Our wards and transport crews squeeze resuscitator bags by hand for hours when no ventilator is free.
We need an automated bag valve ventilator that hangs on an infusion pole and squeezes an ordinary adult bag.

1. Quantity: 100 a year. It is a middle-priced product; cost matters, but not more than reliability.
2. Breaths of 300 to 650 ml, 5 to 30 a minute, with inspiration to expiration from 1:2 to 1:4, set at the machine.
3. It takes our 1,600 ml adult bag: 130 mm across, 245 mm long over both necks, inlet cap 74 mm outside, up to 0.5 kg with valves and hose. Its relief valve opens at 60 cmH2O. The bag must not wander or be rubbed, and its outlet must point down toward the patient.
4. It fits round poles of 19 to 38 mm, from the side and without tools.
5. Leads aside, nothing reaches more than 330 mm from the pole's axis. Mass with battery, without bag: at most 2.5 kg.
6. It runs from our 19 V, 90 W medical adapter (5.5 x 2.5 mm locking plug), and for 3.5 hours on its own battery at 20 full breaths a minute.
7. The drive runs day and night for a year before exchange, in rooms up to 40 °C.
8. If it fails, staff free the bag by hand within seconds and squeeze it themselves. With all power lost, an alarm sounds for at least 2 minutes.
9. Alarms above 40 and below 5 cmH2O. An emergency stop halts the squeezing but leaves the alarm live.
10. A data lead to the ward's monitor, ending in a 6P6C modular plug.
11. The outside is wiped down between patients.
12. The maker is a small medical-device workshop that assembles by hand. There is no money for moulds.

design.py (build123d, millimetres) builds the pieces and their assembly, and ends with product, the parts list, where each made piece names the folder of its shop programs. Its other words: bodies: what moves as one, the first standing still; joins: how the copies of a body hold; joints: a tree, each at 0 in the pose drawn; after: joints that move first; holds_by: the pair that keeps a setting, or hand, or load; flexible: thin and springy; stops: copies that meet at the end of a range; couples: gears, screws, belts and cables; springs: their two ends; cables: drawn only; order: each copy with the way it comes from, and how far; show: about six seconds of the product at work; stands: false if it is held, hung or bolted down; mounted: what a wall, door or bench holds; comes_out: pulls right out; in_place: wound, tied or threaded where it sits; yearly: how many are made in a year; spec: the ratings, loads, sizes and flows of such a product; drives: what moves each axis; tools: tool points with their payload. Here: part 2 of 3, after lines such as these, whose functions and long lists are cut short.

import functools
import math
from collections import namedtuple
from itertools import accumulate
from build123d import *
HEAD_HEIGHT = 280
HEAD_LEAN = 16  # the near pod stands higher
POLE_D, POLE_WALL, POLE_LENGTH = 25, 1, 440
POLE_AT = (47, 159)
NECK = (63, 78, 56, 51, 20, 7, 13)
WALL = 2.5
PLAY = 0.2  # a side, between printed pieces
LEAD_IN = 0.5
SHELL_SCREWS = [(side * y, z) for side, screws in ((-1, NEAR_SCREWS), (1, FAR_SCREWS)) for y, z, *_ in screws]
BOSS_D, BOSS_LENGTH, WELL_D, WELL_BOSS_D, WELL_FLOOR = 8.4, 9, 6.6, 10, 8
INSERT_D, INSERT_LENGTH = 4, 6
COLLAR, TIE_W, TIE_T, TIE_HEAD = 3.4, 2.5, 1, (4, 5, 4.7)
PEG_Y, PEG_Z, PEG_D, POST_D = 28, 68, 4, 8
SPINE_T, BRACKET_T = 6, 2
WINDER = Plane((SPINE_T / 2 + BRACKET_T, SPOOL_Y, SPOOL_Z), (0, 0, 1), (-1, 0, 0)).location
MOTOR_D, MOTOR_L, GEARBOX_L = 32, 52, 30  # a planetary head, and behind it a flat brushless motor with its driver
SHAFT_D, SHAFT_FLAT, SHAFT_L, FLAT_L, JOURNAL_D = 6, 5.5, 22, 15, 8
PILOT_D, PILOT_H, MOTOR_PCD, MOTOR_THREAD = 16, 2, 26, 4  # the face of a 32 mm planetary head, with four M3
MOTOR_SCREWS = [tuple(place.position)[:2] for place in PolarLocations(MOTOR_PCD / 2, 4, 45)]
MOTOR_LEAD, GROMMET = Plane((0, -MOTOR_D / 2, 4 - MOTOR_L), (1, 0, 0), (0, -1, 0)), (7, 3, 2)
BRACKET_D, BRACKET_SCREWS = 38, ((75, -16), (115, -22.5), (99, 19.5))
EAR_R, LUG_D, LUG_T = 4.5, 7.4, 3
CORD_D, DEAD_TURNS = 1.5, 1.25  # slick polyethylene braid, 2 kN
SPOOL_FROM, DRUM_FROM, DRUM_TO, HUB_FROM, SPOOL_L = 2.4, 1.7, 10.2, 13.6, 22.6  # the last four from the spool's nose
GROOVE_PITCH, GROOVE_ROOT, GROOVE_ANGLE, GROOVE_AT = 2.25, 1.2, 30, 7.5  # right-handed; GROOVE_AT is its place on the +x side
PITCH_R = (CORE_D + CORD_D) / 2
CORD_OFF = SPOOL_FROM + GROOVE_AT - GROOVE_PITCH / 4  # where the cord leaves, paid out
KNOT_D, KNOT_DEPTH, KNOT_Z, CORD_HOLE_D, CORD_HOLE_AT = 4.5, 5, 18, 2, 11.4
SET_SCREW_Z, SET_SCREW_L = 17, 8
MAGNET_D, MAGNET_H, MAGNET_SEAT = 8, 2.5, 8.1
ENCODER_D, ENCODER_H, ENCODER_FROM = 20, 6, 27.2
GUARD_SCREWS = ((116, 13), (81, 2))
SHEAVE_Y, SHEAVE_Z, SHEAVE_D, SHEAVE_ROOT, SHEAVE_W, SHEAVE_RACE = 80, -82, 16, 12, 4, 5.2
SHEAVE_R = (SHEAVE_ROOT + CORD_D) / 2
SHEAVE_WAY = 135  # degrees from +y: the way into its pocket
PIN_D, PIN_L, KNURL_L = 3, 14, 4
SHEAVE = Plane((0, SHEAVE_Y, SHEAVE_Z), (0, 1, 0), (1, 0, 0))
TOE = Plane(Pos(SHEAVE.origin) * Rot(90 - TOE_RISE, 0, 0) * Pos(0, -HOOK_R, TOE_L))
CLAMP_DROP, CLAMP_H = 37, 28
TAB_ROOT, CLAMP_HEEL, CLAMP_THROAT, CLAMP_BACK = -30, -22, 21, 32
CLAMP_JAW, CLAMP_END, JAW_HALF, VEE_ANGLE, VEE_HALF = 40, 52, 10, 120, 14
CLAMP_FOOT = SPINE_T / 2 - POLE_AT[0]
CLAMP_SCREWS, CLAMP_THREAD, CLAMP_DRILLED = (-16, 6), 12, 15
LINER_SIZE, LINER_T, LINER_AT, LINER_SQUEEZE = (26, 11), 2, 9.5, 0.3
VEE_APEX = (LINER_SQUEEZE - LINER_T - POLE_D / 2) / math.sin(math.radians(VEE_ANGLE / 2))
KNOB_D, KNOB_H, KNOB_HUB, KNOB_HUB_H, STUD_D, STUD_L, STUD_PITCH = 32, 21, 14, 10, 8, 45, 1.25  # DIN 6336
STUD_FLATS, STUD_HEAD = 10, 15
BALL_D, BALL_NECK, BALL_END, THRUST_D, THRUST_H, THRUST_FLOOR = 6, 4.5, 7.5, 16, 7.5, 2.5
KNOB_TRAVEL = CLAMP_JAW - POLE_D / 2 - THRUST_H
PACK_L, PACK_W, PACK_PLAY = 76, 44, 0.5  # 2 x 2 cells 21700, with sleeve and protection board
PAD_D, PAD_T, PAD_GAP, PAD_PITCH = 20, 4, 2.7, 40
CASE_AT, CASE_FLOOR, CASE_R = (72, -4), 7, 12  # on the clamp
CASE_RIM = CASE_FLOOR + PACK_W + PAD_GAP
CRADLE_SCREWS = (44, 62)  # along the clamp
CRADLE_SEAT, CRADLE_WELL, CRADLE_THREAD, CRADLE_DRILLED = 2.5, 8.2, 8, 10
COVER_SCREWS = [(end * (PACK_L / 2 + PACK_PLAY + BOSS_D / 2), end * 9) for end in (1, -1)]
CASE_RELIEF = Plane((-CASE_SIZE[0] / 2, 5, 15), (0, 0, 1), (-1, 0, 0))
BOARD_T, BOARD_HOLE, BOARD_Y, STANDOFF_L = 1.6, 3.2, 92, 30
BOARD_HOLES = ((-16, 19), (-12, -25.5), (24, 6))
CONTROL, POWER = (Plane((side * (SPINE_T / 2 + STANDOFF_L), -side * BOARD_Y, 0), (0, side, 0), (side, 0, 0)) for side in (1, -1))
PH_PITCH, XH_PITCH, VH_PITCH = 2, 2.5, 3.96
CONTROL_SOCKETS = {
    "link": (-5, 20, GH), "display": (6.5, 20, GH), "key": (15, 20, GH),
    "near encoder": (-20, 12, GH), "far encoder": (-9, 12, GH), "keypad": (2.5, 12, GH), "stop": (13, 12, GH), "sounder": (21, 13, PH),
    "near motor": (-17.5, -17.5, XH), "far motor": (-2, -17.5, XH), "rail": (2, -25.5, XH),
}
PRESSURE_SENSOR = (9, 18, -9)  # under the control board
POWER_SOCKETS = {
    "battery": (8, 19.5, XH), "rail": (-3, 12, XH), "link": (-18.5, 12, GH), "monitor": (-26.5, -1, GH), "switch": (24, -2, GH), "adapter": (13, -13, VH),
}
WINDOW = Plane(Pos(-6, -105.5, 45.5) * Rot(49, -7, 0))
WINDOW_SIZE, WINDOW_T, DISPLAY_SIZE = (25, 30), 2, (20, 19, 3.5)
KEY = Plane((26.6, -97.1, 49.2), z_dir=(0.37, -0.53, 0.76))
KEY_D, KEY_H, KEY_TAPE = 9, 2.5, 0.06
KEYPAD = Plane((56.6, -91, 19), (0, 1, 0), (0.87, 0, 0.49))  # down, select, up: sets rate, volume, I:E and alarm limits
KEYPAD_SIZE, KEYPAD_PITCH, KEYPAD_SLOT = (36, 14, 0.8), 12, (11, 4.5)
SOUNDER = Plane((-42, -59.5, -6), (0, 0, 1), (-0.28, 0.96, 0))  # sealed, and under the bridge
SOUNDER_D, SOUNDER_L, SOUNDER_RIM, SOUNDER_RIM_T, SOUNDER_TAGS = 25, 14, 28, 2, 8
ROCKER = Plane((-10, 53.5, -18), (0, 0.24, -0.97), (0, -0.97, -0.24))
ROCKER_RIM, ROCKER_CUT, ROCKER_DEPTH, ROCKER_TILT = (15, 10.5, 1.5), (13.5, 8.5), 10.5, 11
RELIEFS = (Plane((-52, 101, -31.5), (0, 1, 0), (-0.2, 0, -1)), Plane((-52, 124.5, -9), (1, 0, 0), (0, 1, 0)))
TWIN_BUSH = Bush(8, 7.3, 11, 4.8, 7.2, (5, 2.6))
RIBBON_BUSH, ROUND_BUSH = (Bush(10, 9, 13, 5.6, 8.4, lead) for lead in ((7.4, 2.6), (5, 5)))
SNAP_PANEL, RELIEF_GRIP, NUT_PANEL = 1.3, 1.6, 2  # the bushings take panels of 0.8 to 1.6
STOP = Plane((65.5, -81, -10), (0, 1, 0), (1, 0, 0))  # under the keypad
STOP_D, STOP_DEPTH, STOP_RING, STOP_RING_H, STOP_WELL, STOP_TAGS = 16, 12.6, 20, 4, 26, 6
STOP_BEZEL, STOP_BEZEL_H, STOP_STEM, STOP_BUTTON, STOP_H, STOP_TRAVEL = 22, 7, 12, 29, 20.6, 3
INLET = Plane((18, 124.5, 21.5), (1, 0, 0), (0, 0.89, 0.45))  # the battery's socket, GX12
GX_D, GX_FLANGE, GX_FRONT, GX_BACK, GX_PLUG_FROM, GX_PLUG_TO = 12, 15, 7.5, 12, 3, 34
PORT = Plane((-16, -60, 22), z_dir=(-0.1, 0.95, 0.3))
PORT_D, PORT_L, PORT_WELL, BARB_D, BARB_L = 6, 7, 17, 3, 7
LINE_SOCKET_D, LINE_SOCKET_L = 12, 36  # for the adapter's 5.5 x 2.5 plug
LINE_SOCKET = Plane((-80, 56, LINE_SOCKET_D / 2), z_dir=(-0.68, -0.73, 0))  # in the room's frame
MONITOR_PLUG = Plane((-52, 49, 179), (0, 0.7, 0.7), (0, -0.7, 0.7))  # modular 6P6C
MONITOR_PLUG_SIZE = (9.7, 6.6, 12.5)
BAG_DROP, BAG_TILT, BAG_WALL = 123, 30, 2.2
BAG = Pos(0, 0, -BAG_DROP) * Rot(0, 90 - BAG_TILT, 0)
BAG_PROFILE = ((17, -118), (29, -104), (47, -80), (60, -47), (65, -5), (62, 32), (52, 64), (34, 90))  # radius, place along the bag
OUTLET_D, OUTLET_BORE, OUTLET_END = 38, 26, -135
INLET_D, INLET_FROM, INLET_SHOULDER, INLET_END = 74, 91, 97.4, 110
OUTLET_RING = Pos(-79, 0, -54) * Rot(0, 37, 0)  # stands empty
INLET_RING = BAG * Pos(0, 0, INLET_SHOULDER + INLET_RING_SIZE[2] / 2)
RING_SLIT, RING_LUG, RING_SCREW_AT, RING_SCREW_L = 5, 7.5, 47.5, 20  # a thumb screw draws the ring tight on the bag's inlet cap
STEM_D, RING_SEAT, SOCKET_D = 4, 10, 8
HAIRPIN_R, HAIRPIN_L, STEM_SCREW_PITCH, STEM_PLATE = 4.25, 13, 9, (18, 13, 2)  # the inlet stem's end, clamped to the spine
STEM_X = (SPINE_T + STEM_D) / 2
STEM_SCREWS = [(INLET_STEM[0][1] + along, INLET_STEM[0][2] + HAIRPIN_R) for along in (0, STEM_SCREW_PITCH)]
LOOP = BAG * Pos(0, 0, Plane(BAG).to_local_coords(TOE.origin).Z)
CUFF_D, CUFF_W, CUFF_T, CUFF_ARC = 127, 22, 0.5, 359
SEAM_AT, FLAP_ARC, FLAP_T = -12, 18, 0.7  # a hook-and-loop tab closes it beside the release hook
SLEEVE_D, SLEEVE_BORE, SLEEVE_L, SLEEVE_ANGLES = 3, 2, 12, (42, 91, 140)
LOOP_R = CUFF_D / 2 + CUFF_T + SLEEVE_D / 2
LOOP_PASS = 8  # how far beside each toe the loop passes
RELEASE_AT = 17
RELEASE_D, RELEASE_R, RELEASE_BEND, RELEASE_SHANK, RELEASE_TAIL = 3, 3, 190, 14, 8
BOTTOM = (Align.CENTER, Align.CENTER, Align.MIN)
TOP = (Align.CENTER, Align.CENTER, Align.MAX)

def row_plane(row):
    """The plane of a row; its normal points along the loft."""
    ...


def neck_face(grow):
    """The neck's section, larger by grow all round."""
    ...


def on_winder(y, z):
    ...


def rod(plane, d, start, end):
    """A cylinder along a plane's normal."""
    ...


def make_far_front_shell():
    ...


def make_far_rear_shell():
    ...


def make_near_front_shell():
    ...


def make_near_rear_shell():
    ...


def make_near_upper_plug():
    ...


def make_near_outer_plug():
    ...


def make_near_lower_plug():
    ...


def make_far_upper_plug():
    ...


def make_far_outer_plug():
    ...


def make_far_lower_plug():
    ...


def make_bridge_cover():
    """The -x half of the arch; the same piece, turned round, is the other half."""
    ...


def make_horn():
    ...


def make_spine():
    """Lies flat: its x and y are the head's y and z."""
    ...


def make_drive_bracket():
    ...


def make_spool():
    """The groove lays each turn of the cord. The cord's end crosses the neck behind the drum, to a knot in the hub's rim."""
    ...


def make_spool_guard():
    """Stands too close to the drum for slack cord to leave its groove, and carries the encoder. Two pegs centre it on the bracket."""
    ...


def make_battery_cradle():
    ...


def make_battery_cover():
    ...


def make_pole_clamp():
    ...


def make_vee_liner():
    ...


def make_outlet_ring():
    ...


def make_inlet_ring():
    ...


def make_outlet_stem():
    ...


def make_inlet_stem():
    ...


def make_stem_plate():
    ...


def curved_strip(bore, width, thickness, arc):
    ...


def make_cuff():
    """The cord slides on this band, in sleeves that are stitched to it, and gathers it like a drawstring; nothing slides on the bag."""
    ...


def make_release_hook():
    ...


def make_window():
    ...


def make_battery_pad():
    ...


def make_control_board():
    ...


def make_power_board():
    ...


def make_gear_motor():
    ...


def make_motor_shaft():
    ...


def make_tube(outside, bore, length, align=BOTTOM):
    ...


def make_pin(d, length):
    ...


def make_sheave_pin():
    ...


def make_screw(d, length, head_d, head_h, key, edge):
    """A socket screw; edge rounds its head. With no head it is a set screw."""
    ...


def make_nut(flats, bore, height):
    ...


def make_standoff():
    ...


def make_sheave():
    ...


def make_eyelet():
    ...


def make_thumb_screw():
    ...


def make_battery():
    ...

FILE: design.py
def make_battery_socket():
    with BuildPart() as socket:
        add([rod(Plane.XY, GX_D, -NUT_PANEL, GX_FRONT), rod(Plane.XY, GX_FLANGE, -NUT_PANEL - 2, -NUT_PANEL), rod(Plane.XY, GX_D - 1, 3.5 - GX_BACK, 0)])
        with Locations((0, 0, -GX_BACK)), PolarLocations(2.5, 3):  # solder cups
            Cylinder(0.8, 3.5, align=BOTTOM)
    return socket.part


def make_battery_plug():
    with BuildPart() as plug:
        add([rod(Plane.XY, GX_FLANGE, GX_PLUG_FROM, GX_PLUG_FROM + 9), rod(Plane.XY, GX_D + 1, GX_FRONT, GX_PLUG_TO)])
        chamfer(plug.edges().sort_by(Axis.Z)[-1], 2)
        add(rod(Plane.XY, GX_D, 0, GX_FRONT), mode=Mode.SUBTRACT)
    return plug.part


def make_adapter_socket():
    with BuildPart() as socket:
        Cylinder(LINE_SOCKET_D / 2, LINE_SOCKET_L, align=BOTTOM)
        chamfer(socket.edges().sort_by(Axis.Z)[0], 2.5)
        with BuildSketch(Plane.XY.offset(LINE_SOCKET_L)):
            Circle(5.6 / 2)
            Circle(2.5 / 2, mode=Mode.SUBTRACT)
        extrude(amount=-10, mode=Mode.SUBTRACT)
    return socket.part


def make_monitor_plug():
    _, height, length = MONITOR_PLUG_SIZE
    with BuildPart() as plug:
        Box(*MONITOR_PLUG_SIZE, align=BOTTOM)
        with Locations(Pos(0, height / 2, length - 1) * Rot(15, 0, 0)):  # latch
            Box(3.2, 0.8, length, align=TOP)
    return plug.part


def make_cable_tie():
    with BuildPart() as tie:
        band = row_plane(NECK).to_local_coords(neck_face(TIE_T - 0.1).cut(neck_face(-0.1)).face())
        extrude(band, TIE_W / 2, both=True)
        with Locations((-NECK[4] - 0.2, band.edges().sort_by(SortBy.LENGTH)[0].start_point().Y)):
            Box(*TIE_HEAD, align=(Align.MAX, Align.CENTER, Align.CENTER))
        fillet(tie.faces().sort_by(Axis.X)[0].edges(), 0.8)
    return tie.part


def make_display():
    with BuildPart() as display:
        Box(DISPLAY_SIZE[0] - 2, DISPLAY_SIZE[1] - 2, DISPLAY_SIZE[2] - 1, align=TOP)  # glass
        with Locations((0, 0, -DISPLAY_SIZE[2])):
            Box(*DISPLAY_SIZE[:2], 1.2, align=BOTTOM)  # its board
    return display.part


def make_mute_key():
    with BuildPart() as key:
        Cylinder(KEY_D / 2, KEY_H, align=BOTTOM)
        fillet(key.edges().sort_by(Axis.Z)[-1], KEY_H - 0.5)
    return key.part


def make_keypad():
    with BuildPart() as keypad:
        with BuildSketch():
            RectangleRounded(*KEYPAD_SIZE[:2], 2)
        extrude(amount=KEYPAD_SIZE[2])
        with BuildSketch(Plane.XY.offset(KEYPAD_SIZE[2])):
            with GridLocations(KEYPAD_PITCH, 0, 3, 1):
                Circle(KEY_D / 2)
        extrude(amount=0.6, taper=50)
    return keypad.part


def make_sounder():
    side = SOUNDER_D / 2 - PLAY
    with BuildPart() as sounder:
        Cylinder(SOUNDER_RIM / 2, SOUNDER_RIM_T, align=BOTTOM)
        chamfer(sounder.edges().sort_by(Axis.Z)[-1], 1)
        Cylinder(SOUNDER_D / 2, SOUNDER_L, align=TOP)
        Cylinder(SOUNDER_D / 8, 2 * SOUNDER_RIM_T, mode=Mode.SUBTRACT)  # its mouth; the diaphragm seals it
        with BuildSketch(Plane.XZ):  # snap wedges
            Polygon((side, -NUT_PANEL - 0.1), (side, -7), (side + 1, -NUT_PANEL - 0.3), align=None)
            mirror(about=Plane.YZ)
        extrude(amount=2, both=True)
        with Locations((0, 0, -SOUNDER_L)), GridLocations(0, SOUNDER_TAGS, 1, 2):
            Box(2.8, 0.5, 3, align=TOP)
    return sounder.part


def make_power_switch():
    length, width = ROCKER_CUT
    with BuildPart() as housing:
        Box(*ROCKER_RIM, align=BOTTOM)
        fillet(housing.edges().filter_by(Axis.Z), 1)
        Box(length - 0.3, width - 0.3, ROCKER_DEPTH, align=TOP)
        with BuildSketch(Plane.XZ):  # snap wedges
            end = length / 2 - 0.2
            Polygon((end, -0.8), (end, -6.8), (end + 0.75, -2.8), align=None)
            mirror(about=Plane.YZ)
        extrude(amount=1.9, both=True)
        Box(length - 2.3, width - 1.7, 8, mode=Mode.SUBTRACT)
        with Locations((0, 0, ROCKER_RIM[2] / 2)):
            Cylinder(0.65, width - 0.8, rotation=(90, 0, 0), mode=Mode.SUBTRACT)
        with Locations((0, 0, -ROCKER_DEPTH), (5, 0, -ROCKER_DEPTH)):
            Box(0.8, 2.8, 6, align=TOP)
    return housing.part


def make_power_rocker():
    r = ROCKER_CUT[0] / 2 - 1.3
    rise = r * math.tan(math.radians(ROCKER_TILT))
    with BuildPart() as rocker:
        with BuildSketch(Plane.XZ):
            Circle(r)
            Polygon((0, 1), (-r, 1 + rise), (-r, -2), (r, -2), (r, 1 + rise), align=None, mode=Mode.INTERSECT)
        extrude(amount=ROCKER_CUT[1] / 2 - 1, both=True)
        Cylinder(0.6, ROCKER_CUT[1] - 0.9, rotation=(90, 0, 0))
    return rocker.part


def make_stop_switch():
    with BuildPart() as body:
        Cylinder(STOP_BEZEL / 2, STOP_BEZEL_H, align=BOTTOM)
        chamfer(body.edges().sort_by(Axis.Z)[-1], 0.8)
        Cylinder(STOP_D / 2, STOP_DEPTH, align=TOP)
        with Locations((0, 0, -STOP_DEPTH)), GridLocations(STOP_TAGS, 0, 2, 1):
            Box(0.5, 2.8, 4, align=TOP)
        add(rod(Plane.XY, STOP_STEM + PLAY, 0, STOP_BEZEL_H), mode=Mode.SUBTRACT)
    return body.part


def make_stop_button():
    with BuildPart() as button:
        add([rod(Plane.XY, STOP_BUTTON, STOP_BEZEL_H + STOP_TRAVEL + LEAD_IN, STOP_H), rod(Plane.XY, STOP_STEM, STOP_TRAVEL, STOP_H - 1)])
        fillet(button.edges().sort_by(Axis.Z)[-1], 6)
    return button.part


def make_stop_nut():
    """A slotted ring, for a tube key of its own diameter."""
    with BuildPart() as ring:
        add(make_tube(STOP_RING, STOP_D, STOP_RING_H))
        Box(2 * STOP_RING, 2.5, 2, mode=Mode.SUBTRACT)
    return ring.part


def make_strain_relief(hole, flats, head, head_t, tail, lead):
    with BuildPart() as bushing:
        Cylinder(hole / 2 - 0.1, RELIEF_GRIP, align=TOP)
        with Locations((0, 0, -tail)):
            Cone(hole / 2 - 0.9, hole / 2 + 0.75, tail - RELIEF_GRIP, align=BOTTOM)
        Box(2 * hole, flats - 0.2, 3 * tail, mode=Mode.INTERSECT)
        with BuildSketch():
            Circle(head / 2)
            Rectangle(head, flats + 2.4, mode=Mode.INTERSECT)
        extrude(amount=head_t)
        fillet(bushing.faces().sort_by(Axis.Z)[-1].edges(), 0.8)
        with BuildSketch():
            SlotOverall(*lead)
        extrude(amount=tail, both=True, mode=Mode.SUBTRACT)
    return bushing.part


def make_pressure_port():
    with BuildPart() as port:
        with BuildSketch():
            RegularPolygon(4, 6, major_radius=False)
        extrude(amount=3)
        Cylinder(PORT_D / 2, PORT_L, align=TOP)
        with Locations((0, 0, 3), Location((0, 0, -PORT_L), (180, 0, 0))):
            Cone(BARB_D / 2, BARB_D / 2 - 0.4, BARB_L, align=BOTTOM)
        Hole(0.7)
    return port.part


def stud_head():
    """The hexagon and its neck, which the knob is moulded round."""
    with BuildPart() as head:
        with BuildSketch(Plane.XY.offset(STUD_HEAD)):
            RegularPolygon(STUD_FLATS / 2, 6, major_radius=False)
        extrude(amount=-STUD_D)
        Cylinder(STUD_D / 2, STUD_HEAD, align=BOTTOM)
    return head.part


def make_clamp_knob():
    with BuildPart() as knob:
        with BuildSketch(Plane.XY.offset(KNOB_HUB_H)) as star:
            Circle(KNOB_D / 2)
            with PolarLocations(KNOB_D * 0.56, 7):
                Circle(KNOB_D * 0.15, mode=Mode.SUBTRACT)
            fillet(star.vertices(), KNOB_D * 0.06)
        extrude(amount=KNOB_H - KNOB_HUB_H)
        fillet(knob.faces().sort_by(Axis.Z)[-1].edges(), 1.5)
        Cylinder(KNOB_HUB / 2, KNOB_HUB_H, align=BOTTOM)
        add(stud_head(), mode=Mode.SUBTRACT)
    return knob.part


def make_clamp_stud():
    with BuildPart() as stud:
        add(stud_head())
        Cylinder(STUD_D / 2, STUD_L - BALL_END, align=TOP)
        chamfer(stud.edges().sort_by(Axis.Z)[0], 0.75)
        Cylinder(BALL_NECK / 2, STUD_L - BALL_D / 2, align=TOP)
        with Locations((0, 0, BALL_D / 2 - STUD_L)):
            Sphere(BALL_D / 2)
    return stud.part


def make_thrust_pad():
    with BuildPart() as pad:
        Cylinder(THRUST_D / 2, THRUST_H, align=BOTTOM)
        chamfer(pad.edges().sort_by(Axis.Z)[-1], 2)
        with Locations((0, 0, THRUST_FLOOR)):
            Sphere((BALL_D + 0.1) / 2, align=BOTTOM, mode=Mode.SUBTRACT)
        add(rod(Plane.XY, BALL_D - 0.7, THRUST_FLOOR + BALL_D / 2, THRUST_H), mode=Mode.SUBTRACT)  # its mouth snaps over the ball
    return pad.part


def make_bag():
    (neck, shoulder), (collar, heel) = BAG_PROFILE[0], BAG_PROFILE[-1]
    bead = (OUTLET_D - OUTLET_BORE) / 4
    with BuildPart() as bag:
        with BuildSketch(Plane.XZ):
            with BuildLine():
                wall = Spline(*BAG_PROFILE)
                inside = [wall @ (k / 8) + (wall % (k / 8)).rotate(Axis.Z, 90) * BAG_WALL for k in range(9)]
                Spline(*inside)
                Polyline((collar, heel), (collar, INLET_END - 2), (inside[-1].X, INLET_END - 2), inside[-1])
                Polyline((neck, shoulder), (neck, OUTLET_END + bead), (OUTLET_BORE / 2 + 0.5, OUTLET_END + bead), (OUTLET_BORE / 2 + 0.5, shoulder), inside[0])
            make_face()
            with Locations((OUTLET_D / 2 - bead, OUTLET_END + bead), (OUTLET_D / 2 - bead, shoulder - 2 * bead)):
                Circle(bead)
        revolve(axis=Axis.Z)
    return bag.part


def make_inlet_valve():
    with BuildPart() as valve:
        add(rod(Plane.XY, INLET_D, INLET_FROM, INLET_END))
        add(rod(Plane.XY, INLET_D + 3, INLET_FROM, INLET_SHOULDER))
        chamfer([valve.edges().sort_by(Axis.Z)[end] for end in (0, -1)], 1.5)
        add(rod(Plane.XY, 2 * BAG_PROFILE[-1][0], INLET_FROM, INLET_END - 2), mode=Mode.SUBTRACT)
        for x, outside, bore in ((0, 25, 21), (22, 6, 3)):  # reservoir port and oxygen nipple
            with Locations((x, 0, INLET_END)):
                Cylinder(outside / 2, 12, align=BOTTOM)
                Hole(bore / 2)
    return valve.part


# Places

UP, DOWN, FRONT, REAR = (0, 0, 1), (0, 0, -1), (-1, 0, 0), (1, 0, 0)
SIDES = (Rot(0, 0, 180), Location())  # near, far
WINDERS = [side * WINDER for side in SIDES]
SHEAVES = [side * SHEAVE.location for side in SIDES]
HEAD = Pos(0, 0, HEAD_HEIGHT) * Rot(-HEAD_LEAN, 0, 0)
CLAMP = Pos(*POLE_AT, HEAD_HEIGHT - CLAMP_DROP)
THRUST = CLAMP * Pos(POLE_D / 2, 0, 0) * Rot(0, 90, 0)
KNOB = THRUST * Pos(0, 0, THRUST_FLOOR + STUD_L)
LINERS = [CLAMP * Rot(turn, 0, 0) * Pos(VEE_APEX, 0) * Rot(0, 0, VEE_ANGLE / 2) * Plane((LINER_AT, 0), (0, 0, 1), (0, -1, 0)).location for turn in (0, 180)]
CLAMP_REAR = CLAMP * Pos(0, CLAMP_BACK) * Rot(-90, 0, 0)
CASE = CLAMP_REAR * Pos(*CASE_AT)
RING_SCREW = INLET_RING * Pos(-RING_SLIT / 2 - RING_LUG, RING_SCREW_AT) * Rot(0, -90, 0)
TIE = row_plane(NECK).offset(PLAY + COLLAR / 2).location
ROCKER_PIVOT = ROCKER.location * Pos(0, 0, ROCKER_RIM[2] / 2)
FLAP = LOOP * Rot(0, 0, SEAM_AT - FLAP_ARC / 2)
SLEEVES = [side * angle for side in (-1, 1) for angle in SLEEVE_ANGLES]


def facing(way, x, y, z):
    """A place in the head whose z looks along +x (way 1) or -x (way -1)."""
    return Pos(x, y, z) * Rot(0, 90 * way, 0)


def on_loop(angle):
    """The cord's place on the cuff."""
    return (LOOP * Rot(0, 0, angle) * Pos(LOOP_R, 0, -LOOP_PASS * math.sin(math.radians(angle * 0.75)))).position


def loop_place(angle):
    """The same place, with y along the cord and z toward the bag's axis."""
    inward = -Plane(LOOP * Rot(0, 0, angle)).x_dir
    return Plane(on_loop(angle), (on_loop(angle + 5) - on_loop(angle - 5)).cross(inward), inward).location


def release_place():
    """The hook lies flat on the cuff, with both its eyes on the cord's line."""
    return loop_place(RELEASE_AT) * Rot(0, 0, 90 + math.degrees(math.atan2(2 * RELEASE_R, RELEASE_SHANK)))


if __name__ == "__main__":
    horn, cover, bracket, spool, guard = make_horn(), make_bridge_cover(), make_drive_bracket(), make_spool(), make_spool_guard()
    motor, shaft, eyelet, sheave, tie = make_gear_motor(), make_motor_shaft(), make_eyelet(), make_sheave(), make_cable_tie()
    standoff, insert, sleeve = make_standoff(), make_tube(INSERT_D, 3, INSERT_LENGTH, TOP), make_tube(SLEEVE_D, SLEEVE_BORE, SLEEVE_L, Align.CENTER)
    button_m3x5, button_m3x8 = (make_screw(3, length, 5.7, 1.65, 2, 1.4) for length in (5, 8))
    button_m4x8, button_m4x12 = (make_screw(4, length, 7.6, 2.2, 2.5, 1.9) for length in (8, 12))
    pillars = [board.location * Pos(*at) for board in (CONTROL, POWER) for at in BOARD_HOLES]
    small_screws = [winder * Pos(*at, BRACKET_T) for winder in WINDERS for at in MOTOR_SCREWS]
    small_screws += [pillar * Pos(0, 0, BOARD_T) for pillar in pillars]
    assembly = Compound(children=[
        HEAD * Plane.YZ.offset(-SPINE_T / 2).location * make_spine(),  # Spine-1
        HEAD * make_far_front_shell(),  # Far front shell-1
        HEAD * make_far_rear_shell(),  # Far rear shell-1
        HEAD * make_near_front_shell(),  # Near front shell-1
        HEAD * make_near_rear_shell(),  # Near rear shell-1
        *[HEAD * side * cover for side in SIDES],  # Bridge cover
        *[HEAD * place * tie for place in (Rot(0, 0, 180) * TIE * Rot(0, 180, 0), TIE)],  # Cable tie
        *[HEAD * side * horn for side in SIDES],  # Horn
        *[HEAD * place * sheave for place in SHEAVES],  # Sheave
        *[HEAD * place * make_tube(SHEAVE_RACE, PIN_D, SHEAVE_W, Align.CENTER) for place in SHEAVES],  # Sheave inner ring
        *[HEAD * place * Pos(0, 0, -PIN_L / 2) * make_sheave_pin() for place in SHEAVES],  # Sheave pin
        *[HEAD * side * TOE.location * eyelet for side in SIDES],  # Eyelet
        *[HEAD * winder * bracket for winder in WINDERS],  # Drive bracket
        *[HEAD * winder * motor for winder in WINDERS],  # Gear motor
        *[HEAD * winder * shaft for winder in WINDERS],  # Motor shaft
        *[HEAD * winder * Pos(0, 0, SPOOL_FROM) * spool for winder in WINDERS],  # Spool
        *[HEAD * winder * Pos(0, SHAFT_D / 2 - SHAFT_FLAT - SET_SCREW_L, SPOOL_FROM + SET_SCREW_Z) * Rot(90, 0, 0) * make_screw(4, SET_SCREW_L, 0, 0, 2, 0) for winder in WINDERS],  # Set screw
        *[HEAD * winder * Pos(0, 0, SPOOL_FROM + SPOOL_L - MAGNET_H) * make_pin(MAGNET_D, MAGNET_H) for winder in WINDERS],  # Encoder magnet
        *[HEAD * winder * guard for winder in WINDERS],  # Spool guard
        *[HEAD * winder * Pos(0, 0, ENCODER_FROM) * make_pin(ENCODER_D, ENCODER_H) for winder in WINDERS],  # Encoder
        *[HEAD * winder * Pos(*on_winder(*at), BRACKET_T + SPINE_T + LUG_T) * button_m3x8 for winder in WINDERS for at in GUARD_SCREWS],  # Guard screw
        *[HEAD * winder * Pos(*on_winder(*at)) * Rot(180, 0, 0) * button_m4x8 for winder in WINDERS for at in BRACKET_SCREWS],  # Bracket screw
        *[HEAD * place * button_m3x5 for place in small_screws],  # Button screw
        *[HEAD * facing(1, -SPINE_T / 2, *at) * insert for at in SHELL_SCREWS],  # Shell insert
        *[HEAD * facing(1, WELL_FLOOR, *at) * make_screw(3, 16, 5.5, 3, 2.5, 0.3) for at in SHELL_SCREWS],  # Shell screw
        HEAD * make_near_upper_plug(),  # Near upper plug-1
        HEAD * make_near_outer_plug(),  # Near outer plug-1
        HEAD * make_near_lower_plug(),  # Near lower plug-1
        HEAD * make_far_upper_plug(),  # Far upper plug-1
        HEAD * make_far_outer_plug(),  # Far outer plug-1
        HEAD * make_far_lower_plug(),  # Far lower plug-1
        *[HEAD * pillar * Pos(0, 0, -STANDOFF_L) * standoff for pillar in pillars],  # Standoff
        HEAD * CONTROL.location * make_control_board(),  # Control board-1
        HEAD * POWER.location * make_power_board(),  # Power board-1
        HEAD * WINDOW.location * make_window(),  # Window-1
        HEAD * WINDOW.location * make_display(),  # Display-1
        HEAD * KEY.offset(KEY_TAPE).location * make_mute_key(),  # Mute key-1
        HEAD * KEYPAD.offset(KEY_TAPE).location * make_keypad(),  # Keypad-1
        HEAD * SOUNDER.location * make_sounder(),  # Sounder-1
        HEAD * ROCKER.location * make_power_switch(),  # Power switch-1
        HEAD * ROCKER_PIVOT * Rot(0, -ROCKER_TILT, 0) * make_power_rocker(),  # Power rocker-1
        HEAD * STOP.location * make_stop_switch(),  # Stop switch-1
        HEAD * STOP.location * make_stop_button(),  # Stop button-1
        HEAD * STOP.offset(-NUT_PANEL - STOP_RING_H).location * make_stop_nut(),  # Stop nut-1
        HEAD * PORT.location * make_pressure_port(),  # Pressure port-1
        HEAD * PORT.offset(-NUT_PANEL - 3).location * make_nut(10, PORT_D, 3),  # Port nut-1
        HEAD * RELIEFS[0].location * make_strain_relief(*TWIN_BUSH),  # Strain relief-1
        HEAD * RELIEFS[1].location * make_strain_relief(*RIBBON_BUSH),  # Ribbon strain relief-1
        LINE_SOCKET.location * make_adapter_socket(),  # Adapter socket-1
        HEAD * MONITOR_PLUG.location * make_monitor_plug(),  # Monitor plug-1
        HEAD * INLET.location * make_battery_socket(),  # Battery socket-1
        HEAD * INLET.location * make_nut(14, GX_D, 2),  # Socket nut-1
        HEAD * INLET.location * make_battery_plug(),  # Battery plug-1
        HEAD * make_outlet_stem(),  # Outlet stem-1
        HEAD * make_inlet_stem(),  # Inlet stem-1
        HEAD * Plane.YZ.offset(STEM_X + STEM_D / 2).location * Pos(*STEM_SCREWS[0]) * Pos(STEM_SCREW_PITCH / 2, 0) * make_stem_plate(),  # Stem plate-1
        *[HEAD * facing(1, STEM_X + STEM_D / 2 + STEM_PLATE[2], *at) * button_m4x12 for at in STEM_SCREWS],  # Stem screw
        HEAD * OUTLET_RING * make_outlet_ring(),  # Outlet ring-1
        HEAD * INLET_RING * make_inlet_ring(),  # Inlet ring-1
        HEAD * RING_SCREW * make_thumb_screw(),  # Thumb screw-1
        HEAD * RING_SCREW * Rot(180, 0, 0) * Pos(0, 0, RING_SLIT + 2 * RING_LUG) * insert,  # Ring insert-1
        HEAD * BAG * make_bag(),  # Bag-1
        HEAD * BAG * make_inlet_valve(),  # Inlet valve-1
        HEAD * LOOP * Rot(0, 0, SEAM_AT) * make_cuff(),  # Cuff-1
        HEAD * FLAP * curved_strip(CUFF_D + 2 * CUFF_T, CUFF_W - 2, FLAP_T, FLAP_ARC),  # Cuff tab-1
        *[HEAD * loop_place(angle) * Rot(90, 0, 0) * sleeve for angle in SLEEVES],  # Cord sleeve
        HEAD * release_place() * make_release_hook(),  # Release hook-1
        CLAMP * make_pole_clamp(),  # Pole clamp-1
        *[CLAMP * facing(-1, CLAMP_FOOT - SPINE_T, y, 0) * make_screw(5, 16, 8.5, 5, 4, 0.5) for y in CLAMP_SCREWS],  # Clamp screw
        *[place * make_vee_liner() for place in LINERS],  # Vee liner
        KNOB * make_clamp_knob(),  # Clamp knob-1
        KNOB * make_clamp_stud(),  # Clamp stud-1
        THRUST * make_thrust_pad(),  # Thrust pad-1
        CASE * make_battery_cradle(),  # Battery cradle-1
        *[CLAMP_REAR * Pos(x, 0, CRADLE_SEAT) * button_m4x8 for x in CRADLE_SCREWS],  # Cradle screw
        CASE * Pos(0, 0, CASE_FLOOR + PACK_W / 2) * make_battery(),  # Battery-1
        CASE * CASE_RELIEF.location * make_strain_relief(*ROUND_BUSH),  # Battery strain relief-1
        CASE * Pos(0, 0, CASE_RIM) * make_battery_cover(),  # Battery cover-1
        *[CASE * Pos(end * PAD_PITCH / 2, 0, CASE_RIM - PAD_T) * make_battery_pad() for end in (1, -1)],  # Battery pad
        *[CASE * Pos(*at, CASE_RIM) * insert for at in COVER_SCREWS],  # Cover insert
        *[CASE * Pos(*at, CASE_RIM + WALL) * button_m3x8 for at in COVER_SCREWS],  # Cover screw
        Pos(*POLE_AT) * make_tube(POLE_D, POLE_D - 2 * POLE_WALL, POLE_LENGTH),  # Pole-1
    ])


def spot(point, place=Location()):
    """A point of a place in the head, in the room's frame."""
    return list((HEAD * place * Pos(point)).position)


def aim(way, place=Location()):
    return list((Vector(spot(way, place)) - Vector(spot((0, 0, 0), place))).normalized())


def pivot(name, place, **more):
    return {"name": name, "type": "hinge", "on": "frame", "moves": name, "at": spot((0, 0, 0), place), "axis": aim((0, 0, 1), place), **more}


def copies(piece, *numbers):
    return [f"{piece}-{number}" for number in numbers]


def put(names, way, travel, place=Location()):
    return {"put": [names] if isinstance(names, str) else names, "from": aim(way, place), "travel": travel}


def thread(male, d, pitch, start, end, at=(0, 0)):
    return {"male": male, "d": d, "pitch": pitch, "from": [*at, start], "to": [*at, end]}


def made(piece, material, finish, **more):
    return {piece: {"folder": piece.lower().replace(" ", "_"), "material": material, "finish": finish, **more}}


def stop_at(place, point, way, body="frame"):
    """A point of a cable, with its direction there."""
    return [body, spot(point, place), aim(way, place)]


def cable(d, finish, *stops):
    """A cable through stops; a bare point of the head takes its direction from its neighbours."""
    through = [stop if isinstance(stop, list) else ["frame", spot(stop), None] for stop in stops]
    for before, stop, after in zip(through, through[1:], through[2:]):
        a, b = Vector(stop[1]) - Vector(before[1]), Vector(after[1]) - Vector(stop[1])
        stop[2] = stop[2] or list((a * b.length / a.length + b * a.length / b.length).normalized())
    return {"d": d, "finish": finish, "through": through}


def flat(d, finishes, across, *stops, ends=(0, 0), twists=None):
    """Cores side by side. ends: the pitch of the terminals that they part to; twists: degrees at each stop."""
    middle = cable(d, None, *stops)["through"]
    pitches = [ends[0] or d, *[d] * (len(middle) - 2), ends[1] or d]
    sides = [Vector(aim(across)).rotate(Axis((0, 0, 0), stop[2]), twist) * pitch for stop, pitch, twist in zip(middle, pitches, twists or [0] * len(middle))]
    return [{"d": d, "finish": finish, "through": [[body, list(Vector(at) + side * (core - (len(finishes) - 1) / 2)), way] for (body, at, way), side in zip(middle, sides)]}
            for core, finish in enumerate(finishes)]


def from_power(socket):
    return stop_at(POWER.location * Pos(0, 0, BOARD_T), POWER_SOCKETS[socket], UP)

def to_control(socket):
    return stop_at(CONTROL.location * Pos(0, 0, BOARD_T), CONTROL_SOCKETS[socket], DOWN)


def out_through(place, bush):
    return [stop_at(place, (0, 0, z), UP) for z in (-bush.tail, bush.head_t)]


def over_bridge(x, z):
    """From the far neck to the near one, beside the spine."""
    return [(x, y, z if abs(y) == PEG_Y else (z + PEG_Z) / 2 - 3) for y in (60, PEG_Y, -PEG_Y, -60)]


def sleeve_body(angle):
    return f"sleeve {SLEEVES.index(angle) + 1}"


def cord(side, spool, way):
    """From its knot round the spool, through the horn, over the bag and down its other flank (way 1: the far one) to the release hook."""
    half, eye = math.degrees(SLEEVE_L / 2 / LOOP_R), math.hypot(RELEASE_SHANK / 2, RELEASE_R) + RELEASE_R
    stops = [stop_at(side * WINDER, (0, CORD_HOLE_AT, SPOOL_FROM + HUB_FROM), DOWN, spool)]
    stops += [stop_at(side * WINDER * Rot(0, 0, turn), (0, -PITCH_R, CORD_OFF + GROOVE_PITCH * turn / 360), FRONT, spool if turn else "frame")
              for turn in range(round(360 * DEAD_TURNS), -1, -45)]
    stops += [stop_at(side * SHEAVE.location * Rot(0, 0, turn), (SHEAVE_R, 0, 0), (0, -1, 0)) for turn in (0, -27, -54, -81, -108)]
    stops += [stop_at(side * TOE.location, (0, 0, -1), UP)]
    stops += [stop_at(loop_place(way * (360 - SLEEVE_ANGLES[-1] - half)), (0, 0, 0), (0, -way, 0), sleeve_body(-way * SLEEVE_ANGLES[-1]))]
    stops += [stop_at(loop_place(way * angle), (0, end * SLEEVE_L / 2, 0), (0, -way, 0), sleeve_body(way * angle)) for angle in SLEEVE_ANGLES[::-1] for end in (way, -way)]
    return cable(CORD_D, BRAID, *stops, stop_at(loop_place(RELEASE_AT), (0, way * eye, 0), (0, -way, 0), "loop"))


ROOM = HEAD.inverse()
ENCODER_LEAD = (ENCODER_D / 2, 0, ENCODER_FROM + ENCODER_H - 1.5)
NEAR_LEAD, FAR_LEAD = (stop_at(winder * MOTOR_LEAD.location, (0, 0, GROMMET[2] / 2), UP) for winder in WINDERS)
BRAID, GREY, RED, BLACK, BLUE, ORANGE, YELLOW = "#c9c29c fabric", "#8c887c plastic", *(f"{colour} plastic" for colour in ("red", "black", "blue", "orange", "yellow"))
MOTOR_CORES = (BLACK, ORANGE, BLUE, YELLOW)  # minus, plus, PWM, direction; 0.35 mm2
CABLES = [
    cord(SIDES[0], "near spool", 1),
    cord(SIDES[1], "far spool", -1),
    # The two flat leads: 2 x 0.75 mm2 down to the adapter's socket, and six-core modular cable, 7.2 x 2.4, up to the monitor's plug
    *flat(2.4, (GREY, GREY), (0, 1, 0), from_power("adapter"), (-55, 83, -9), (-55, 96, -10), *out_through(RELIEFS[0].location, TWIN_BUSH), (-54, 106, -57), (-54, 128, -126),
          stop_at(ROOM, (-54, 84, 14), DOWN), stop_at(ROOM, (-62, 75.5, 3), LINE_SOCKET.z_dir), stop_at(ROOM * LINE_SOCKET.location, (0, 0, 0), UP), ends=(VH_PITCH, 0)),
    *flat(2.4, (GREY,) * 3, REAR, *out_through(RELIEFS[1].location, RIBBON_BUSH), (-52, 155, 20), (-52, 134, 62), (-52, 110, 99), (-52, 86, 140),
          stop_at(MONITOR_PLUG.location, (0, 0, 0), UP), twists=(0, 0, -20, -45, -10, 40, 90)),
    *flat(0.9, (GREY,) * 6, UP, from_power("monitor"), (-44, 112, 2), (-50, 105, -2), out_through(RELIEFS[1].location, RIBBON_BUSH)[0], twists=(0, 0, 0, 90)),  # its cores, out of the sheath
    # The battery's own lead: plus, minus and thermistor
    cable(4.8, BLACK, *out_through(ROOM * CASE * CASE_RELIEF.location, ROUND_BUSH), stop_at(INLET.location, (0, 0, GX_PLUG_TO), DOWN)),
    *flat(1.6, (RED, "white plastic", BLACK), (0, 1, 0), from_power("battery"), (-47, 84, 24), (-41, 84, 30), (-25, 85, 29), (0, 85, 25), (12, 93, 19),
          stop_at(INLET.location, (0, 0, -GX_BACK), UP), ends=(2 * XH_PITCH, 0)),
    # Through the bridge
    cable(1.6, RED, from_power("rail"), (-50, 96, 18), (-43, 97, 29), (-28, 97, 38), (-11, 91, 52), *over_bridge(-5, 76),
          (-11, -81, 52), (-8, -85, 41), (0, -87, 36), (28, -88, 35), (47, -89, 24), (54, -93, 8), (54, -94, -14), (49, -91, -24), to_control("rail")),
    cable(1.2, BLUE, from_power("link"), (-46, 108, 17), (-40, 104, 28), (-28, 101, 34), (-17, 93, 47), *over_bridge(-8, 76),
          (-14, -85, 52), (-9, -89, 38), (0, -90, 31), (30, -93, 31), (43, -95, 26), to_control("link")),
    *flat(1.3, MOTOR_CORES, UP, FAR_LEAD, (50, 76, 0), (42, 75, 12), (28, 86, 34), (16, 87, 48), (9, 82, 60), *over_bridge(6, 75),
          (16, -83, 52), (33, -83, 36), (47, -85, 23), (52, -96, 6), (50, -97, -12), to_control("far motor"), ends=(0, XH_PITCH), twists=(*[0] * 14, 90, 90)),
    cable(1.2, YELLOW, stop_at(WINDERS[1], ENCODER_LEAD, REAR), (-24, 99, 22), (-21, 94, 38), (-16, 86, 52), *over_bridge(-10.5, 75),
          (-17, -80, 52), (-11, -83, 36), (0, -85, 30), (32, -87, 29), (45, -93, 21), (45, -100, 14), to_control("far encoder")),
    # Within the pods
    *flat(1, (RED, BLACK), UP, from_power("switch"), (-45, 68, -8), (-41, 66, -16), (-28, 68, -17), stop_at(ROCKER.location, (2.5, -1.4, -ROCKER_DEPTH - 4), (0, 1, 0)), ends=(0, 5)),
    *flat(1.3, MOTOR_CORES, UP, NEAR_LEAD, (-52, -77, 2), (-47, -79, 14), (-30, -90, 24), (0, -90, 25), (35, -91, 27), (48, -101, 18), (51, -109, 2), (49, -110, -13),
          to_control("near motor"), ends=(0, XH_PITCH), twists=(*[0] * 8, 90, 90)),
    cable(1.2, YELLOW, stop_at(WINDERS[0], ENCODER_LEAD, REAR), (26, -98, 18), (31, -95, 26), (41, -95, 27), (48, -104, 20), (45, -111, 13), to_control("near encoder")),
    cable(1.2, BLUE, stop_at(WINDOW.location, (9.5, 0, -DISPLAY_SIZE[2]), REAR), (16, -99, 43), (32, -90, 37), (44, -86, 27), to_control("display")),
    cable(1.2, BLACK, stop_at(KEY.location, (0, 0, 0), DOWN), (25, -92, 42), (33, -81, 32), (43, -77, 26), to_control("key")),
    *flat(1, (RED, BLACK), (0, 1, 0), stop_at(SOUNDER.location, (0, 0, -SOUNDER_L - 2), REAR), (-34, -77, 14), (-24, -80, 27), (0, -80, 26), (34, -76, 27), (45, -73, 20),
          to_control("sounder"), ends=(SOUNDER_TAGS, PH_PITCH), twists=(-75, -40, 0, 0, 0, 0, 0)),
    cable(3.5, "clear silicone", stop_at(PORT.location, (0, 0, -PORT_L - BARB_L), DOWN), stop_at(Location(), (-4, -83, 18), REAR), stop_at(CONTROL.location, PRESSURE_SENSOR, UP)),
    # Service loops: the near rear shell stands 70 mm off while these are plugged
    *flat(1, (RED, BLACK), (0, 1, 0), stop_at(STOP.location, (0, 1.4, -STOP_DEPTH - 2), (0, 1, 0)), (51, -79, 10), (45, -79, 27), (28, -82, 41), (18, -82, 36), (25, -81, 29),
          (41, -81, 25), (45, -80, 17), to_control("stop"), ends=(STOP_TAGS, 0)),
    cable(1.2, BLACK, stop_at(KEYPAD.location, (0, 0, 0), DOWN), (48, -92, 21), (38, -92, 34), (22, -90, 44), (13, -90, 39), (22, -90, 33), (41, -90, 27), (46, -90, 18), to_control("keypad")),
]

MOTOR_LIFE = 10000  # hours, reversing at the steady torque
MOTOR = (f"brushless gear motor {MOTOR_D} x {MOTOR_L} mm, 12 V, steel planetary gears 46:1, 164 rpm, 1.3 N m steady, rated life {MOTOR_LIFE} h reversing, "
         "output on two ball bearings for 140 N radial, built-in four-quadrant driver to 30 V with PWM and direction inputs, limited to 2.15 A")
SHEAVE_UNIT = "U-groove ball bearing pulley 3 x 16 x 4, groove 2 deep"
ROCKER_UNIT = "miniature snap-in rocker switch KCD11, unmarked, 1-pole, 3 A"
STOP_UNIT = "emergency stop switch, 16 mm short body, red 29 mm mushroom, turn to release, normally closed, 30 V 1 A"
SOCKET_UNIT = "keyed round panel socket GX12, 3 pins, 5 A"
KNOB_UNIT = "star knob 32, DIN 6336, M8x45 stud with ball end"
BAG_UNIT = "adult self-inflating resuscitator bag 1600 ml with inlet valve, ISO 10651-4"
WHITE = "#eeece6 paint"
SPOOL_RANGE, BREATH, TIGHT_R = 720, 540, 29  # degrees; a full breath takes in 123 mm at each end and closes the bag's waist from 127 to 54 mm
LOOP_FOLD = 2 * math.degrees(math.asin((LOOP_R - TIGHT_R) / CUFF_D))  # how far a fold of the cuff swings in a full breath
PEAK_TORQUE = 1.1
CORD_PULL = round(1000 * PEAK_TORQUE / PITCH_R)
LOOP_BODIES = {"loop": (RELEASE_AT, -1), **{sleeve_body(angle): (angle, math.copysign(1, angle)) for angle in SLEEVES}}  # its angle, and the way that it is gathered


def fold(name, angle, way):
    """The fold of the cuff that takes a sleeve or the hook from the open loop to the tight one."""
    root = LOOP * Rot(0, 0, angle + way * (LOOP_FOLD / 2 - 90)) * Pos((CUFF_D + CUFF_T) / 2, 0)
    return pivot(name, root, axis=aim((0, 0, way), LOOP), range=[0, LOOP_FOLD * SPOOL_RANGE / BREATH], flexes="Cuff-1")


def winder_steps(n):
    """Winder n is built aside, and goes spool first through the spine; its guard comes from the other side."""
    place = WINDERS[n - 1]
    return [
        {"group": f"spool {n}", "steps": [
            {"put": [f"Spool-{n}"]},
            put(f"Encoder magnet-{n}", UP, 10, place),
        ]},
        {"group": f"winder {n}", "steps": [
            {"put": [f"Gear motor-{n}", f"Motor shaft-{n}"]},
            put(f"Drive bracket-{n}", UP, 30, place),
            put(copies("Button screw", *range(4 * n - 3, 4 * n + 1)), UP, 30, place),
            put(f"@spool {n}", UP, 25, place),
            put(f"Set screw-{n}", (0, -1, 0), 20, place),
        ]},
        put(f"@winder {n}", DOWN, 30, place),
        put(copies("Bracket screw", 3 * n - 2, 3 * n - 1, 3 * n), DOWN, 30, place),
        {"group": f"guard {n}", "steps": [{"put": [f"Spool guard-{n}"]}, put(f"Encoder-{n}", UP, 10, place)]},
        put(f"@guard {n}", UP, 30, place),
        put(copies("Guard screw", 2 * n - 1, 2 * n), UP, 30, place),
    ]


def board_steps(n, board, plane):
    return [
        put(copies("Standoff", 3 * n - 2, 3 * n - 1, 3 * n), UP, 40, plane.location),
        put(board, UP, 40, plane.location),
        put(copies("Button screw", 3 * n + 6, 3 * n + 7, 3 * n + 8), UP, 20, plane.location),
    ]


def horn_steps(n):
    side = SIDES[n - 1]
    return [
        {"group": f"horn {n}", "steps": [
            {"put": [f"Horn-{n}"]},
            put([f"Sheave-{n}", f"Sheave inner ring-{n}"], REAR, 30, SHEAVES[n - 1] * Rot(0, 0, SHEAVE_WAY)),
            put(f"Sheave pin-{n}", FRONT, 20, side),
            put(f"Eyelet-{n}", UP, 10, side * TOE.location),
        ]},
        put(f"@horn {n}", DOWN, 30),
    ]


def breath(turn, seconds):
    sheave_turn = turn * PITCH_R / SHEAVE_R
    return {"move": {"near spool": turn, "far spool": turn, "near sheave": sheave_turn, "far sheave": sheave_turn}, "seconds": seconds}


product = {
    "name": "Pole-mounted bag valve ventilator",
    "yearly": 100,
    "stands": False,
    "mounted": ["Pole-1"],
    "pieces": {
        **made("Far front shell", "ABS", WHITE),
        **made("Far rear shell", "ABS", WHITE),
        **made("Near front shell", "ABS", WHITE),
        **made("Near rear shell", "ABS", WHITE),
        **made("Near upper plug", "ABS", WHITE),
        **made("Near outer plug", "ABS", WHITE),
        **made("Near lower plug", "ABS", WHITE),
        **made("Far upper plug", "ABS", WHITE),
        **made("Far outer plug", "ABS", WHITE),
        **made("Far lower plug", "ABS", WHITE),
        **made("Bridge cover", "ABS", WHITE),
        **made("Horn", "PETG", WHITE),
        **made("Outlet ring", "PETG", WHITE),
        **made("Inlet ring", "PETG", WHITE),
        **made("Spool guard", "ABS", "grey plastic"),
        **made("Battery cradle", "PETG", WHITE),
        **made("Battery cover", "PETG", WHITE),
        **made("Spine", "aluminium 7075-T6", "anodised aluminium"),
        **made("Drive bracket", "aluminium 6061-T6", "anodised aluminium"),
        **made("Stem plate", "aluminium 6061-T6", "anodised aluminium"),
        **made("Spool", "aluminium 6061-T6", "aluminium"),
        **made("Pole clamp", "aluminium 7075-T6", "anodised aluminium"),
        **made("Vee liner", "rubber EPDM", "black rubber"),
        **made("Outlet stem", "stainless steel 304", WHITE),
        **made("Inlet stem", "stainless steel 304", WHITE),
        **made("Release hook", "stainless steel 304", "stainless steel"),
        **made("Cuff", "fabric", "#bdb482 plastic"),
        **made("Window", "acrylic", "#3c3c40 plastic"),  # smoked
        **made("Battery pad", "foam", "black foam"),
        **made("Control board", "FR4", "green"),
        **made("Power board", "FR4", "green"),
        "Gear motor": {"bought": MOTOR, "material": "steel", "finish": "zinc steel", "grams": 215, "threads": [thread(False, 3, 0.5, 0, -MOTOR_THREAD, at) for at in MOTOR_SCREWS]},
        "Motor shaft": {"bought": MOTOR, "material": "steel", "finish": "steel", "grams": 8},
        "Sheave": {"bought": SHEAVE_UNIT, "material": "steel", "finish": "blackened steel", "grams": 4},
        "Sheave inner ring": {"bought": SHEAVE_UNIT, "material": "steel", "finish": "steel", "grams": 0.4},
        "Sheave pin": {"bought": "knurled pin 3 x 14, straight knurl at one end", "material": "steel", "finish": "blackened steel", "grams": 0.8},
        "Eyelet": {"bought": "flanged ceramic guide eyelet 2.5 x 6 x 6, polished trumpet mouth", "material": "ceramic", "finish": "white ceramic", "grams": 0.5},
        "Encoder magnet": {"bought": "disc magnet 8 x 2.5, magnetised across its diameter", "material": "NdFeB", "finish": "nickel", "grams": 1},
        "Encoder": {"bought": "absolute multi-turn magnetic kit encoder 20 x 6, counts turns unpowered, SSI, 5 V 0.1 W", "material": "PBT", "finish": "black plastic", "grams": 4},
        "Battery": {"bought": "lithium-ion pack 4S 21700, 2 x 2, 14.8 V 5 Ah, with protection, balancer, thermistor and lead", "finish": "blue plastic", "grams": 300},
        "Battery socket": {"bought": SOCKET_UNIT, "material": "zinc", "finish": "nickel", "grams": 5.2, "threads": [thread(True, GX_D, 1, -NUT_PANEL, GX_FRONT)]},
        "Socket nut": {"bought": SOCKET_UNIT, "material": "nickel brass", "finish": "nickel", "grams": 1, "threads": [thread(False, GX_D, 1, 0, 2)]},
        "Battery plug": {"bought": "keyed round cable plug GX12 with screw ring, 3 contacts, 5 A", "material": "zinc", "finish": "nickel", "grams": 12.5,
                         "threads": [thread(False, GX_D, 1, GX_PLUG_FROM, GX_FRONT)]},
        "Adapter socket": {"bought": "in-line locking DC socket 5.5 x 2.5, 24 V 5 A, moulded on its lead", "material": "PVC", "finish": GREY, "grams": 6},
        "Monitor plug": {"bought": "modular plug 6P6C, crimped on its lead", "material": "PC", "finish": "clear", "grams": 1},
        "Display": {"bought": "OLED display module 20 x 19, I2C, 5 V 0.1 W", "material": "glass", "finish": "black plastic", "grams": 3},
        "Mute key": {"bought": "self-adhesive membrane dome key 9 mm, with tail", "material": "PET", "finish": "black plastic", "grams": 0.3},
        "Keypad": {"bought": "self-adhesive sealed membrane keypad 36 x 14, three keys, with tail", "material": "PET", "finish": "dark grey plastic", "grams": 1},
        "Sounder": {"bought": "snap-in panel piezo sounder 25 mm, self-driving, sealed IP65, 3 to 6 V 12 mA, 80 dBA at 1 m", "material": "ABS", "finish": "black plastic", "grams": 8},
        "Power switch": {"bought": ROCKER_UNIT, "material": "pa66", "finish": "black plastic", "grams": 1.4},
        "Power rocker": {"bought": ROCKER_UNIT, "material": "pa66", "finish": "black plastic", "grams": 0.5},
        "Stop switch": {"bought": STOP_UNIT, "material": "pa66", "finish": "yellow plastic", "grams": 8, "threads": [thread(True, STOP_D, 1, 0, -STOP_DEPTH)]},
        "Stop button": {"bought": STOP_UNIT, "material": "pa66", "finish": "red plastic", "grams": 5},
        "Stop nut": {"bought": STOP_UNIT, "material": "pa66", "finish": "black plastic", "grams": 0.5, "threads": [thread(False, STOP_D, 1, 0, STOP_RING_H)]},
        "Pressure port": {"bought": "bulkhead barb union M6 for soft tube of 2 mm bore", "material": "brass", "finish": "nickel", "grams": 3.5, "threads": [thread(True, PORT_D, 1, 0, -PORT_L)]},
        "Port nut": {"bought": "ISO4035 M6"},
        "Strain relief": {"bought": "strain relief bushing, hole 8 x 7.3, flat cord 5 x 2.6", "material": "pa6", "finish": "#d8d5cc plastic", "grams": 0.56},
        "Ribbon strain relief": {"bought": "strain relief bushing, hole 10 x 9, flat cord 7.4 x 2.6", "material": "pa6", "finish": "#d8d5cc plastic", "grams": 0.95},
        "Battery strain relief": {"bought": "strain relief bushing, hole 10 x 9, round cord 5", "material": "pa6", "finish": "#d8d5cc plastic", "grams": 0.95},
        "Cable tie": {"bought": "cable tie 2.5 x 160, nylon, 80 N", "material": "pa66", "finish": "black plastic", "grams": 0.45, "flexible": True},
        "Cuff tab": {"bought": "low-profile hook-and-loop tab 20 x 20", "material": "fabric", "finish": "#bdb482 plastic", "grams": 0.2},
        "Cord sleeve": {"bought": "PTFE tube 2 x 3, 12 long", "material": "PTFE", "finish": "#c4bb8c plastic", "grams": 0.1},
        "Standoff": {"bought": "brass board pillar M3 x 30, male-female", "material": "brass", "finish": "brass", "grams": 6.5,
                     "threads": [thread(True, 3, 0.5, 0, -6), thread(False, 3, 0.5, STANDOFF_L, STANDOFF_L - 6)]},
        "Clamp knob": {"bought": KNOB_UNIT, "material": "pa6, glass-filled", "finish": "black plastic", "grams": 10},
        "Clamp stud": {"bought": KNOB_UNIT, "material": "zinc steel", "finish": "zinc steel", "grams": 21, "threads": [thread(True, STUD_D, STUD_PITCH, 0, BALL_END - STUD_L)]},
        "Thrust pad": {"bought": "snap-on swivel thrust pad 16 for a 6 mm ball end", "material": "acetal (POM)", "finish": "black plastic", "grams": 1.8},
        "Thumb screw": {"bought": "knurled thumb screw M3 x 20, with collar, head 12 x 7.5", "material": "stainless steel 303", "finish": "stainless steel", "grams": 4.1,
                        "threads": [thread(True, 3, 0.5, 0, -RING_SCREW_L)]},
        "Set screw": {"bought": "ISO4026 M4x8"},
        "Guard screw": {"bought": "ISO7380 M3x8"},
        "Bracket screw": {"bought": "ISO7380 M4x8"},
        "Button screw": {"bought": "ISO7380 M3x5"},
        "Stem screw": {"bought": "ISO7380 M4x12"},
        "Cradle screw": {"bought": "ISO7380 M4x8"},
        "Cover screw": {"bought": "ISO7380 M3x8"},
        "Shell screw": {"bought": "ISO4762 M3x16"},
        "Clamp screw": {"bought": "ISO4762 M5x16"},
        **{piece: {"bought": "INSERT M3x6"} for piece in ("Shell insert", "Cover insert", "Ring insert")},
        "Bag": {"bought": BAG_UNIT, "material": "silicone", "finish": "#bdb482 plastic", "grams": 200},
        "Inlet valve": {"bought": BAG_UNIT, "material": "PC", "finish": "clear", "grams": 25},
        "Pole": {"bought": "infusion stand pole, tube 25 x 1", "material": "stainless steel 304", "finish": "#9a917c paint", "grams": 260},
    },
    "bodies": {
        "frame": ["Spine-1"],
        **{f"{side} spool": [f"{piece}-{n}" for piece in ("Motor shaft", "Spool", "Set screw", "Encoder magnet")] for n, side in ((1, "near"), (2, "far"))},
        "near sheave": ["Sheave-1"],
        "far sheave": ["Sheave-2"],
        "loop": ["Release hook-1"],
        **{sleeve_body(angle): [f"Cord sleeve-{n}"] for n, angle in enumerate(SLEEVES, 1)},
        "flap": ["Cuff tab-1"],
        "power": ["Power rocker-1"],
        "stop": ["Stop button-1"],
        "knob": ["Clamp knob-1", "Clamp stud-1", "Thrust pad-1"],
        "pole": ["Pole-1"],
    },
    # A new cord needs one half of each pod off: the old knot is lifted out through the guard's window, and the old cord draws the new one in behind it
    # Screws in metal have a locking patch; those that clamp plastic are tightened to 0.2 N m
    "joins": [
        *[[f"{a}-{n}", f"{b}-{n}", how] for n in (1, 2) for a, b, how in (
            ("Sheave pin", "Horn", "press"),
            ("Eyelet", "Horn", "glue"), ("Encoder", "Spool guard", "glue"), ("Encoder magnet", "Spool", "glue"),
        )],
        *[[f"Cable tie-{n}", f"Bridge cover-{m}", "tie"] for n in (1, 2) for m in (1, 2)],
        # The knurled inserts are melted in
        *[[insert, "Near front shell-1", "press"] for insert in copies("Shell insert", 1, 2, 3)],
        *[[insert, "Far front shell-1", "press"] for insert in copies("Shell insert", 4, 5, 6)],
        *[[insert, "Battery cradle-1", "press"] for insert in copies("Cover insert", 1, 2)],
        ["Ring insert-1", "Inlet ring-1", "press"],
        *[[fitting, "Far front shell-1", "snap"] for fitting in ("Power switch-1", "Strain relief-1", "Ribbon strain relief-1")],
        ["Battery strain relief-1", "Battery cradle-1", "snap"],
        ["Sounder-1", "Near front shell-1", "snap"],
        ["Clamp stud-1", "Thrust pad-1", "snap"],
        *[[pad, "Battery cover-1", "glue"] for pad in copies("Battery pad", 1, 2)],
        *[[liner, "Pole clamp-1", "glue"] for liner in copies("Vee liner", 1, 2)],
        ["Window-1", "Near front shell-1", "glue"],
        ["Display-1", "Window-1", "glue"],
        ["Mute key-1", "Near rear shell-1", "glue"],
        ["Keypad-1", "Near rear shell-1", "glue"],
        *[[f"{side} {place} plug-1", f"{side} rear shell-1", "glue"] for side in ("Near", "Far") for place in ("upper", "outer", "lower")],
        ["Outlet stem-1", "Near front shell-1", "glue"],
        ["Outlet ring-1", "Outlet stem-1", "glue"],
        ["Inlet ring-1", "Inlet stem-1", "glue"],
        ["Inlet ring-1", "Inlet valve-1", "clamp"],
        ["Cuff tab-1", "Cuff-1", "sew"],
        ["Cuff-1", "Bag-1", "rests"],
    ],
    "joints": [
        pivot("near spool", WINDERS[0], range=[0, SPOOL_RANGE]),
        pivot("far spool", WINDERS[1], range=[0, SPOOL_RANGE]),
        pivot("near sheave", SHEAVES[0]),
        pivot("far sheave", SHEAVES[1]),
        *[fold(name, *place) for name, place in LOOP_BODIES.items()],
        pivot("flap", FLAP * Pos(CUFF_D / 2 + CUFF_T, 0), range=[-60, 0], flexes="Cuff-1", holds_by="hand"),
        pivot("power", ROCKER_PIVOT * Rot(-90, 0, 0), range=[0, 2 * ROCKER_TILT]),
        pivot("stop", STOP.location, type="slide", range=[-STOP_TRAVEL, 0]),
        {"name": "knob", "type": "screw", "on": "frame", "moves": "knob", "at": list(KNOB.position), "axis": REAR, "pitch": STUD_PITCH, "range": [0, 360 * KNOB_TRAVEL / STUD_PITCH]},
        # With the knob eased, the head turns on the pole and slides along it, right off its end
        {"name": "pole", "type": "turn-slide", "on": "frame", "moves": "pole", "at": list(CLAMP.position), "axis": UP, "range": [0, HEAD_HEIGHT],
         "after": {"knob": 180}, "holds_by": ["Thrust pad-1", "Pole-1"], "comes_out": True},
    ],
    "stops": [{"joint": "knob", "at": 0, "between": ["Thrust pad-1", "Pole-1"]}],
    # The spools run in step; each one's cord crosses over the bag and gathers the other flank
    "couples": [{"follows": name, "drive": "near spool" if way > 0 else "far spool", "ratio": LOOP_FOLD / BREATH, "cable": True} for name, (_, way) in LOOP_BODIES.items()],
    "springs": [{"copy": "Bag-1", **{end: [sleeve_body(angle), spot(on_loop(angle))] for end, angle in (("from", -SLEEVE_ANGLES[1]), ("to", SLEEVE_ANGLES[1]))}}],
    # 60 N at the bag asks 0.86 N m with the eyelet's and sheave's friction, 0.5 N m rms over a breath
    # The drivers' current limit caps the torque below the motors' steady rating, so rated and peak are the same
    # The encoders are absolute over the whole range, so a reset or a loss of power needs no homing stroke
    "drives": [{"joint": f"{side} spool", "by": [f"Gear motor-{n}", f"Motor shaft-{n}"], "rated": PEAK_TORQUE, "peak": PEAK_TORQUE, "speed": 870, "brake": False, "life_hours": MOTOR_LIFE}
               for n, side in ((1, "near"), (2, "far"))],
    "tools": [{"on": "Inlet ring-1", "at": spot((0, 0, 0), BAG), "payload_kg": 0.5}],  # the bag with its valves and hose
    # Rails
    #   adapter  19 V 4.74 A from an external 90 W medical adapter, by the hanging flat lead; fuse F1; 2.9 A peak for the drives and 1.4 A for the charger
    #   battery  14.8 V, 4.4 A peak; fuse F2, 5 A like the pack's plug; charged at 1.5 A, from 0 to 45 C, with end of charge and timer, switched on or off; diodes change over; the rocker gates Q1
    #   motor    13 to 19 V, chopped to 12 V in the motors, 4.3 A peak, through Q2; the stop button and the watchdog each release Q2 and hold both PWM lines low; rail ribbon, two cores a pole
    #   logic    5 V 0.5 A from a step-down on the control board, fed ahead of the stop; rail ribbon
    #   reserve  1.5 F on the control board: sounds the alarm for 175 s when every other rail is dead
    # Loads and inputs
    #   near and far motor: built-in drivers, four cores each to J2 and J3 (3 A) of the control board, where U2 and U3 read their current
    #   near and far encoder, display, keypad, mute key: a ribbon each to the control board
    #   sounder and stop button: two cores each to the control board; pressure sensor: tube from the port
    #   rocker: two cores to the power board; serial line to the ward's monitor: link ribbon, then the rising flat lead
    "cables": CABLES,
    "order": [
        {"put": ["Spine-1"]},
        *winder_steps(1),
        *winder_steps(2),
        put("Inlet stem-1", REAR, 30),
        put("Stem plate-1", REAR, 30),
        put(copies("Stem screw", 1, 2), REAR, 30),
        *board_steps(1, "Control board-1", CONTROL),
        *board_steps(2, "Power board-1", POWER),
        put("Bridge cover-1", REAR, 20),
        put("Bridge cover-2", FRONT, 20),
        {"put": copies("Cable tie", 1, 2), "in_place": "tied"},
        *horn_steps(1),
        *horn_steps(2),
        {"group": "display", "steps": [{"put": ["Window-1"]}, put("Display-1", DOWN, 10, WINDOW.location)]},
